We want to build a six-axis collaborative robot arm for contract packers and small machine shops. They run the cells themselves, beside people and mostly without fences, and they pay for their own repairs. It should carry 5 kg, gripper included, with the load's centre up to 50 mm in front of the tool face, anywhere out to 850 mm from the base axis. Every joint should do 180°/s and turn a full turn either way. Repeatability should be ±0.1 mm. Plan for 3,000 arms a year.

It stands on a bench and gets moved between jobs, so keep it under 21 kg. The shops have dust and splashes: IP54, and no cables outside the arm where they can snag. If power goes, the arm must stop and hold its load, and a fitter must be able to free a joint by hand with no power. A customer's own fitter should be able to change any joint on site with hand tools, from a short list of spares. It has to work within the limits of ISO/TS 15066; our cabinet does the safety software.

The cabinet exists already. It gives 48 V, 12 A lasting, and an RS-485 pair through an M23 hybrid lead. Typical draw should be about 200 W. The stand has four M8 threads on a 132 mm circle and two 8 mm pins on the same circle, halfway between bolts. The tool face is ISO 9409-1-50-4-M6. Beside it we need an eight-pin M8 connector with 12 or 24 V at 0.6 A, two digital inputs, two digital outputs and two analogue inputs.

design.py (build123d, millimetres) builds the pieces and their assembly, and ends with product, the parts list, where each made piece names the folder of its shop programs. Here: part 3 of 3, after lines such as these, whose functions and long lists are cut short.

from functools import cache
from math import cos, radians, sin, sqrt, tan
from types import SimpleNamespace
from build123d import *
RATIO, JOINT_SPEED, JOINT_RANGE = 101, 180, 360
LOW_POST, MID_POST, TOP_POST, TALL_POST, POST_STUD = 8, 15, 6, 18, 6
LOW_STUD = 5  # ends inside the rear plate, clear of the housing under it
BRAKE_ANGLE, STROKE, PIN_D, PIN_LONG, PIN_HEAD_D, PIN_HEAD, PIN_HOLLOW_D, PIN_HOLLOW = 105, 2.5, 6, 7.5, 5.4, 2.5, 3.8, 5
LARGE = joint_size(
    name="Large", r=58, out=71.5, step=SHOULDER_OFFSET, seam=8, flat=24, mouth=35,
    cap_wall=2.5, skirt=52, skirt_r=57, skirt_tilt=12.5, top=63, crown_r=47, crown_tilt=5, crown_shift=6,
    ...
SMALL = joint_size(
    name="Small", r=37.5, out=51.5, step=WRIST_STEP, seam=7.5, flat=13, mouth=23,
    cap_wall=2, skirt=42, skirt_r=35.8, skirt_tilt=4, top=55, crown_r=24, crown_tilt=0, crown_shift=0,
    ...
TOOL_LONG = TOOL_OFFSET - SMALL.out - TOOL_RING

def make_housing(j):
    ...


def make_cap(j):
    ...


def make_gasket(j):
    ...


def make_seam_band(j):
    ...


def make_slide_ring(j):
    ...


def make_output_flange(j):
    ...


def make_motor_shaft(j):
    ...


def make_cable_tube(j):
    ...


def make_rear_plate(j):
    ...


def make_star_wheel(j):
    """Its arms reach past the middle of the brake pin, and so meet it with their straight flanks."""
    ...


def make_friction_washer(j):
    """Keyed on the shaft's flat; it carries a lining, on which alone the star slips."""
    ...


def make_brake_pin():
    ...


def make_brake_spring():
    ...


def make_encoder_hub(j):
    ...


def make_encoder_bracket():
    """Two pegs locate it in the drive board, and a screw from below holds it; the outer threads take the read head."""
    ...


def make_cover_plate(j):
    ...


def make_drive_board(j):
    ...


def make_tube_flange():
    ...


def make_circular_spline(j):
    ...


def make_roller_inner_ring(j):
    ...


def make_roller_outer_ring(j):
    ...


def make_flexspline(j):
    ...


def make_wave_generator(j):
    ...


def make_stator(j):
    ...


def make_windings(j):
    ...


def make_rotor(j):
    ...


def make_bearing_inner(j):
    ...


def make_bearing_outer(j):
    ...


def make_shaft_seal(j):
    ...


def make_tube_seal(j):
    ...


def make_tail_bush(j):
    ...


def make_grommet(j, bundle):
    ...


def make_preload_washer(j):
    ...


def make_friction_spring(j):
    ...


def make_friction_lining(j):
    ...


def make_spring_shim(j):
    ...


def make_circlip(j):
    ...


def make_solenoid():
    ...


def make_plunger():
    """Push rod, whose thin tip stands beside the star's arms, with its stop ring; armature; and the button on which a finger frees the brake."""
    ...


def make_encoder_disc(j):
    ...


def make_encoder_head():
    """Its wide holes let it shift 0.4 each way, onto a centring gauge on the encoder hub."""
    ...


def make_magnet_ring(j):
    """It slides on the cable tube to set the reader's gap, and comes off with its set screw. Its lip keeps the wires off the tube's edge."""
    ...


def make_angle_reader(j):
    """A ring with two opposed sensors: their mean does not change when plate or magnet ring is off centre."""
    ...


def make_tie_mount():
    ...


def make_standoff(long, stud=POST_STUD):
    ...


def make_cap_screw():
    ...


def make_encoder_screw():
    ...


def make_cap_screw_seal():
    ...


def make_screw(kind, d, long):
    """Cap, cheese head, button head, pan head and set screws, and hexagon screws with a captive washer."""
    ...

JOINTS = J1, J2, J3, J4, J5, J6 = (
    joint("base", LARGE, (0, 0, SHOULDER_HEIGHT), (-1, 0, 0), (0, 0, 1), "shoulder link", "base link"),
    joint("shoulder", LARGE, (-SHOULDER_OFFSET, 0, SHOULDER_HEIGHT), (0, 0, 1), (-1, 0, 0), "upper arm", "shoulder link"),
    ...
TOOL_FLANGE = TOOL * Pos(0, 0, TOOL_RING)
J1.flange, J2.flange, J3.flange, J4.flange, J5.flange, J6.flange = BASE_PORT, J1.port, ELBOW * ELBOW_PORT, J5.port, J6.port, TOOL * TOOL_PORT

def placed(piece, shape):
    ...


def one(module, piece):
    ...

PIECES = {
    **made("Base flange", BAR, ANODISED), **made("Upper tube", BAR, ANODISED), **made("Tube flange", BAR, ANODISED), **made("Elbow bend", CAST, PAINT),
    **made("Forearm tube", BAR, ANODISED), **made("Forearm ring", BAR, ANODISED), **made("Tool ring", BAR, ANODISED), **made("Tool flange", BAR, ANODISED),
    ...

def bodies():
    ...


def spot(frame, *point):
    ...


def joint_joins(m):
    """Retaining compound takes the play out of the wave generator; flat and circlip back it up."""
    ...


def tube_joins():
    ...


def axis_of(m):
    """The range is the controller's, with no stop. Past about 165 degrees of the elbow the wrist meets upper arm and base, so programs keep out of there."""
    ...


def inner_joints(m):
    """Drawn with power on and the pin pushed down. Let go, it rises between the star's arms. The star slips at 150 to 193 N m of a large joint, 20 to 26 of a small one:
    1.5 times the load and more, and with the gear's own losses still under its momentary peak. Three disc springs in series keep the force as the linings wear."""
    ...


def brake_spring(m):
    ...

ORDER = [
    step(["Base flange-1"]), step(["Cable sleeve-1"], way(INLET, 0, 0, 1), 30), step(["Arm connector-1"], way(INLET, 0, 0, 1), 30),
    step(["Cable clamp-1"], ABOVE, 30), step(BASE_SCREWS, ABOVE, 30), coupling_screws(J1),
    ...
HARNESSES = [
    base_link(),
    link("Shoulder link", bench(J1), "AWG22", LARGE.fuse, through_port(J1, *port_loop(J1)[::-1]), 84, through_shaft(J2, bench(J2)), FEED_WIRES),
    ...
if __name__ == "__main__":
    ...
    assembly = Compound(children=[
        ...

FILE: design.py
        *placed("Large preload washer", make_preload_washer(LARGE)),  # Large preload washer
        *placed("Large friction spring", make_friction_spring(LARGE)),  # Large friction spring
        *placed("Large friction washer", make_friction_washer(LARGE)),  # Large friction washer
        *placed("Large friction lining", make_friction_lining(LARGE)),  # Large friction lining
        *placed("Large spring shim", make_spring_shim(LARGE)),  # Large spring shim
        *placed("Large circlip", make_circlip(LARGE)),  # Large circlip
        *placed("Large encoder disc", make_encoder_disc(LARGE)),  # Large encoder disc
        *placed("Large encoder head", make_encoder_head()),  # Large encoder head

        *placed("Large magnet ring", make_magnet_ring(LARGE)),  # Large magnet ring
        *placed("Large angle reader", make_angle_reader(LARGE)),  # Large angle reader
        *placed("Large coupling screw", make_screw("hexagon", LARGE.screw, LARGE.coupling_screw)),  # Large coupling screw
        *placed("Large gear screw", make_screw("ISO4762", LARGE.screw, LARGE.gear_screw)),  # Large gear screw
        *placed("Large output screw", make_screw("ISO4762", LARGE.screw, LARGE.output_screw)),  # Large output screw
        *placed("Large plate screw", make_screw("ISO7380", LARGE.screw, LARGE.plate_screw)),  # Large plate screw
        *placed("Large port screw", make_screw("ISO14580", 3, LARGE.port_screw)),  # Large port screw
        *placed("Small housing", make_housing(SMALL)),  # Small housing
        *placed("Small cap", make_cap(SMALL)),  # Small cap
        *placed("Small cap gasket", make_gasket(SMALL)),  # Small cap gasket
        *placed("Small seam band", make_seam_band(SMALL)),  # Small seam band
        *placed("Small slide ring", make_slide_ring(SMALL)),  # Small slide ring
        *placed("Small output flange", make_output_flange(SMALL)),  # Small output flange
        *placed("Small motor shaft", make_motor_shaft(SMALL)),  # Small motor shaft
        *placed("Small cable tube", make_cable_tube(SMALL)),  # Small cable tube
        *placed("Small rear plate", make_rear_plate(SMALL)),  # Small rear plate
        *placed("Small star wheel", make_star_wheel(SMALL)),  # Small star wheel
        *placed("Small encoder hub", make_encoder_hub(SMALL)),  # Small encoder hub
        *placed("Small cover plate", make_cover_plate(SMALL)),  # Small cover plate
        *placed("Small drive board", make_drive_board(SMALL)),  # Small drive board
        *placed("Small circular spline", make_circular_spline(SMALL)),  # Small circular spline
        *placed("Small output bearing inner ring", make_roller_inner_ring(SMALL)),  # Small output bearing inner ring
        *placed("Small output bearing outer ring", make_roller_outer_ring(SMALL)),  # Small output bearing outer ring
        *placed("Small flexspline", make_flexspline(SMALL)),  # Small flexspline
        *placed("Small wave generator", make_wave_generator(SMALL)),  # Small wave generator
        *placed("Small stator", make_stator(SMALL)),  # Small stator
        *placed("Small windings", make_windings(SMALL)),  # Small windings
        *placed("Small rotor", make_rotor(SMALL)),  # Small rotor
        *placed("Small bearing inner ring", make_bearing_inner(SMALL)),  # Small bearing inner ring
        *placed("Small bearing outer ring", make_bearing_outer(SMALL)),  # Small bearing outer ring
        *placed("Small shaft seal", make_shaft_seal(SMALL)),  # Small shaft seal
        *placed("Small tail bush", make_tail_bush(SMALL)),  # Small tail bush
        *placed("Small tube seal", make_tube_seal(SMALL)),  # Small tube seal
        *placed("Small grommet", make_grommet(SMALL, SMALL.bundle)),  # Small grommet
        *placed("Small preload washer", make_preload_washer(SMALL)),  # Small preload washer
        *placed("Small friction spring", make_friction_spring(SMALL)),  # Small friction spring
        *placed("Small friction washer", make_friction_washer(SMALL)),  # Small friction washer
        *placed("Small friction lining", make_friction_lining(SMALL)),  # Small friction lining
        *placed("Small spring shim", make_spring_shim(SMALL)),  # Small spring shim
        *placed("Small circlip", make_circlip(SMALL)),  # Small circlip
        *placed("Small encoder disc", make_encoder_disc(SMALL)),  # Small encoder disc
        *placed("Small encoder head", make_encoder_head()),  # Small encoder head
        *placed("Small magnet ring", make_magnet_ring(SMALL)),  # Small magnet ring
        *placed("Small angle reader", make_angle_reader(SMALL)),  # Small angle reader
        *placed("Small coupling screw", make_screw("hexagon", SMALL.screw, SMALL.coupling_screw)),  # Small coupling screw
        *placed("Small gear screw", make_screw("ISO4762", SMALL.screw, SMALL.gear_screw)),  # Small gear screw
        *placed("Small output screw", make_screw("ISO4762", SMALL.screw, SMALL.output_screw)),  # Small output screw
        *placed("Small plate screw", make_screw("ISO7380", SMALL.screw, SMALL.plate_screw)),  # Small plate screw
        *placed("Small port screw", make_screw("ISO14580", 3, SMALL.port_screw)),  # Small port screw
        *placed("Tube flange", make_tube_flange()),  # Tube flange
        *placed("Tube screw", make_screw("ISO4762", 4, 12)),  # Tube screw
        *placed("Brake pin", make_brake_pin()),  # Brake pin
        *placed("Brake spring", make_brake_spring()),  # Brake spring
        *placed("Brake solenoid", make_solenoid()),  # Brake solenoid
        *placed("Solenoid plunger", make_plunger()),  # Solenoid plunger
        *placed("Solenoid screw", make_screw("ISO7045", 2, 4)),  # Solenoid screw
        *placed("Encoder bracket", make_encoder_bracket()),  # Encoder bracket
        *placed("Bracket screw", make_screw("ISO7045", 2, 5)),  # Bracket screw
        *placed("Encoder screw", make_encoder_screw()),  # Encoder screw
        *placed("Hub set screw", make_screw("ISO4026", 3, 3)),  # Hub set screw
        *placed("Tie mount", make_tie_mount()),  # Tie mount
        *placed("Reader screw", make_screw("ISO7045", 2, 4)),  # Reader screw
        *placed("Board standoff", make_standoff(LOW_POST, LOW_STUD)),  # Board standoff
        *placed("Cover standoff", make_standoff(MID_POST)),  # Cover standoff
        *placed("Cap standoff", make_standoff(TOP_POST)),  # Cap standoff
        *placed("Tall cap standoff", make_standoff(TALL_POST)),  # Tall cap standoff
        *placed("Cap screw", make_cap_screw()),  # Cap screw
        *placed("Cap screw O-ring", make_cap_screw_seal()),  # Cap screw O-ring
        *placed("Magnet set screw", make_screw("ISO4026", 2, 3)),  # Magnet set screw
    ])

    PICK = {"shoulder": -35, "elbow": -85, "wrist 1": 30, "wrist 2": 90}
    LIFT = {"shoulder": -15, "elbow": -75, "wrist 1": 0}
    product = {
        "name": "Six-axis collaborative robot arm, 5 kg",
        "yearly": 3000,
        "pieces": PIECES,
        "bodies": bodies(),
        "joins": [["Cable sleeve-1", "Base flange-1", "press"], *tube_joins(), *[join for m in JOINTS for join in joint_joins(m)]],
        "joints": [*map(axis_of, JOINTS), *[inner for m in JOINTS for inner in inner_joints(m)]],
        "couples": [{"follows": f"{m.name} motor", "drive": m.name, "ratio": -RATIO if m in (J1, J2) else RATIO, "between": [one(m, "wave generator"), one(m, "circular spline")], "unit": True} for m in JOINTS],
        "followers": [{"joint": f"{m.name} pin", "between": [one(m, "Brake pin"), one(m, "Solenoid plunger")], "toward": 1} for m in JOINTS],
        "stops": [{"joint": f"{m.name} brake", "at": at, "between": [one(m, "Solenoid plunger"), one(m, "Brake solenoid")]} for m in JOINTS for at in (0, STROKE)],
        "springs": [brake_spring(m) for m in JOINTS],
        # Six axes; the other six drives are the brake solenoids, which only push their pin down or let it rise
        "drives": [*[{"joint": m.name, "by": [one(m, "stator"), one(m, "rotor")], "rated": m.size.rated, "peak": m.size.peak, "speed": JOINT_SPEED, "brake": True} for m in JOINTS],
                   *[{"joint": f"{m.name} brake", "by": [one(m, "Brake solenoid"), one(m, "Solenoid plunger")], "rated": 1.5, "peak": 4, "speed": 200} for m in JOINTS]],
        "tools": [{"on": "Tool flange-1", "at": spot(TOOL_FLANGE, 0, 0, TOOL_LONG), "payload_kg": 5}],
        "harnesses": HARNESSES,
        "order": ORDER,
        "show": [{"move": {"base": -60, "wrist 2": 90, "wrist 3": -180, **LIFT}, "seconds": 1.4}, {"move": PICK, "seconds": 0.6}, {"move": LIFT, "seconds": 0.6},
                 {"move": {"base": 90, "wrist 3": 180}, "seconds": 2.2}, {"move": PICK, "seconds": 0.6}, {"move": {m.name: 0 for m in JOINTS}, "seconds": 1.4}],
        "carries": [{"on": ["Tool flange-1"], "newtons": 49}],
        "stands": False,
        "mounted": ["Base flange-1"],
        "spec": {"grams": 18400, "volts": 48, "watts": 200, "ip": 54, "mates": [["Base flange-1", "PCD 132"], ["Tool flange-1", "PCD 50"]]},
    }
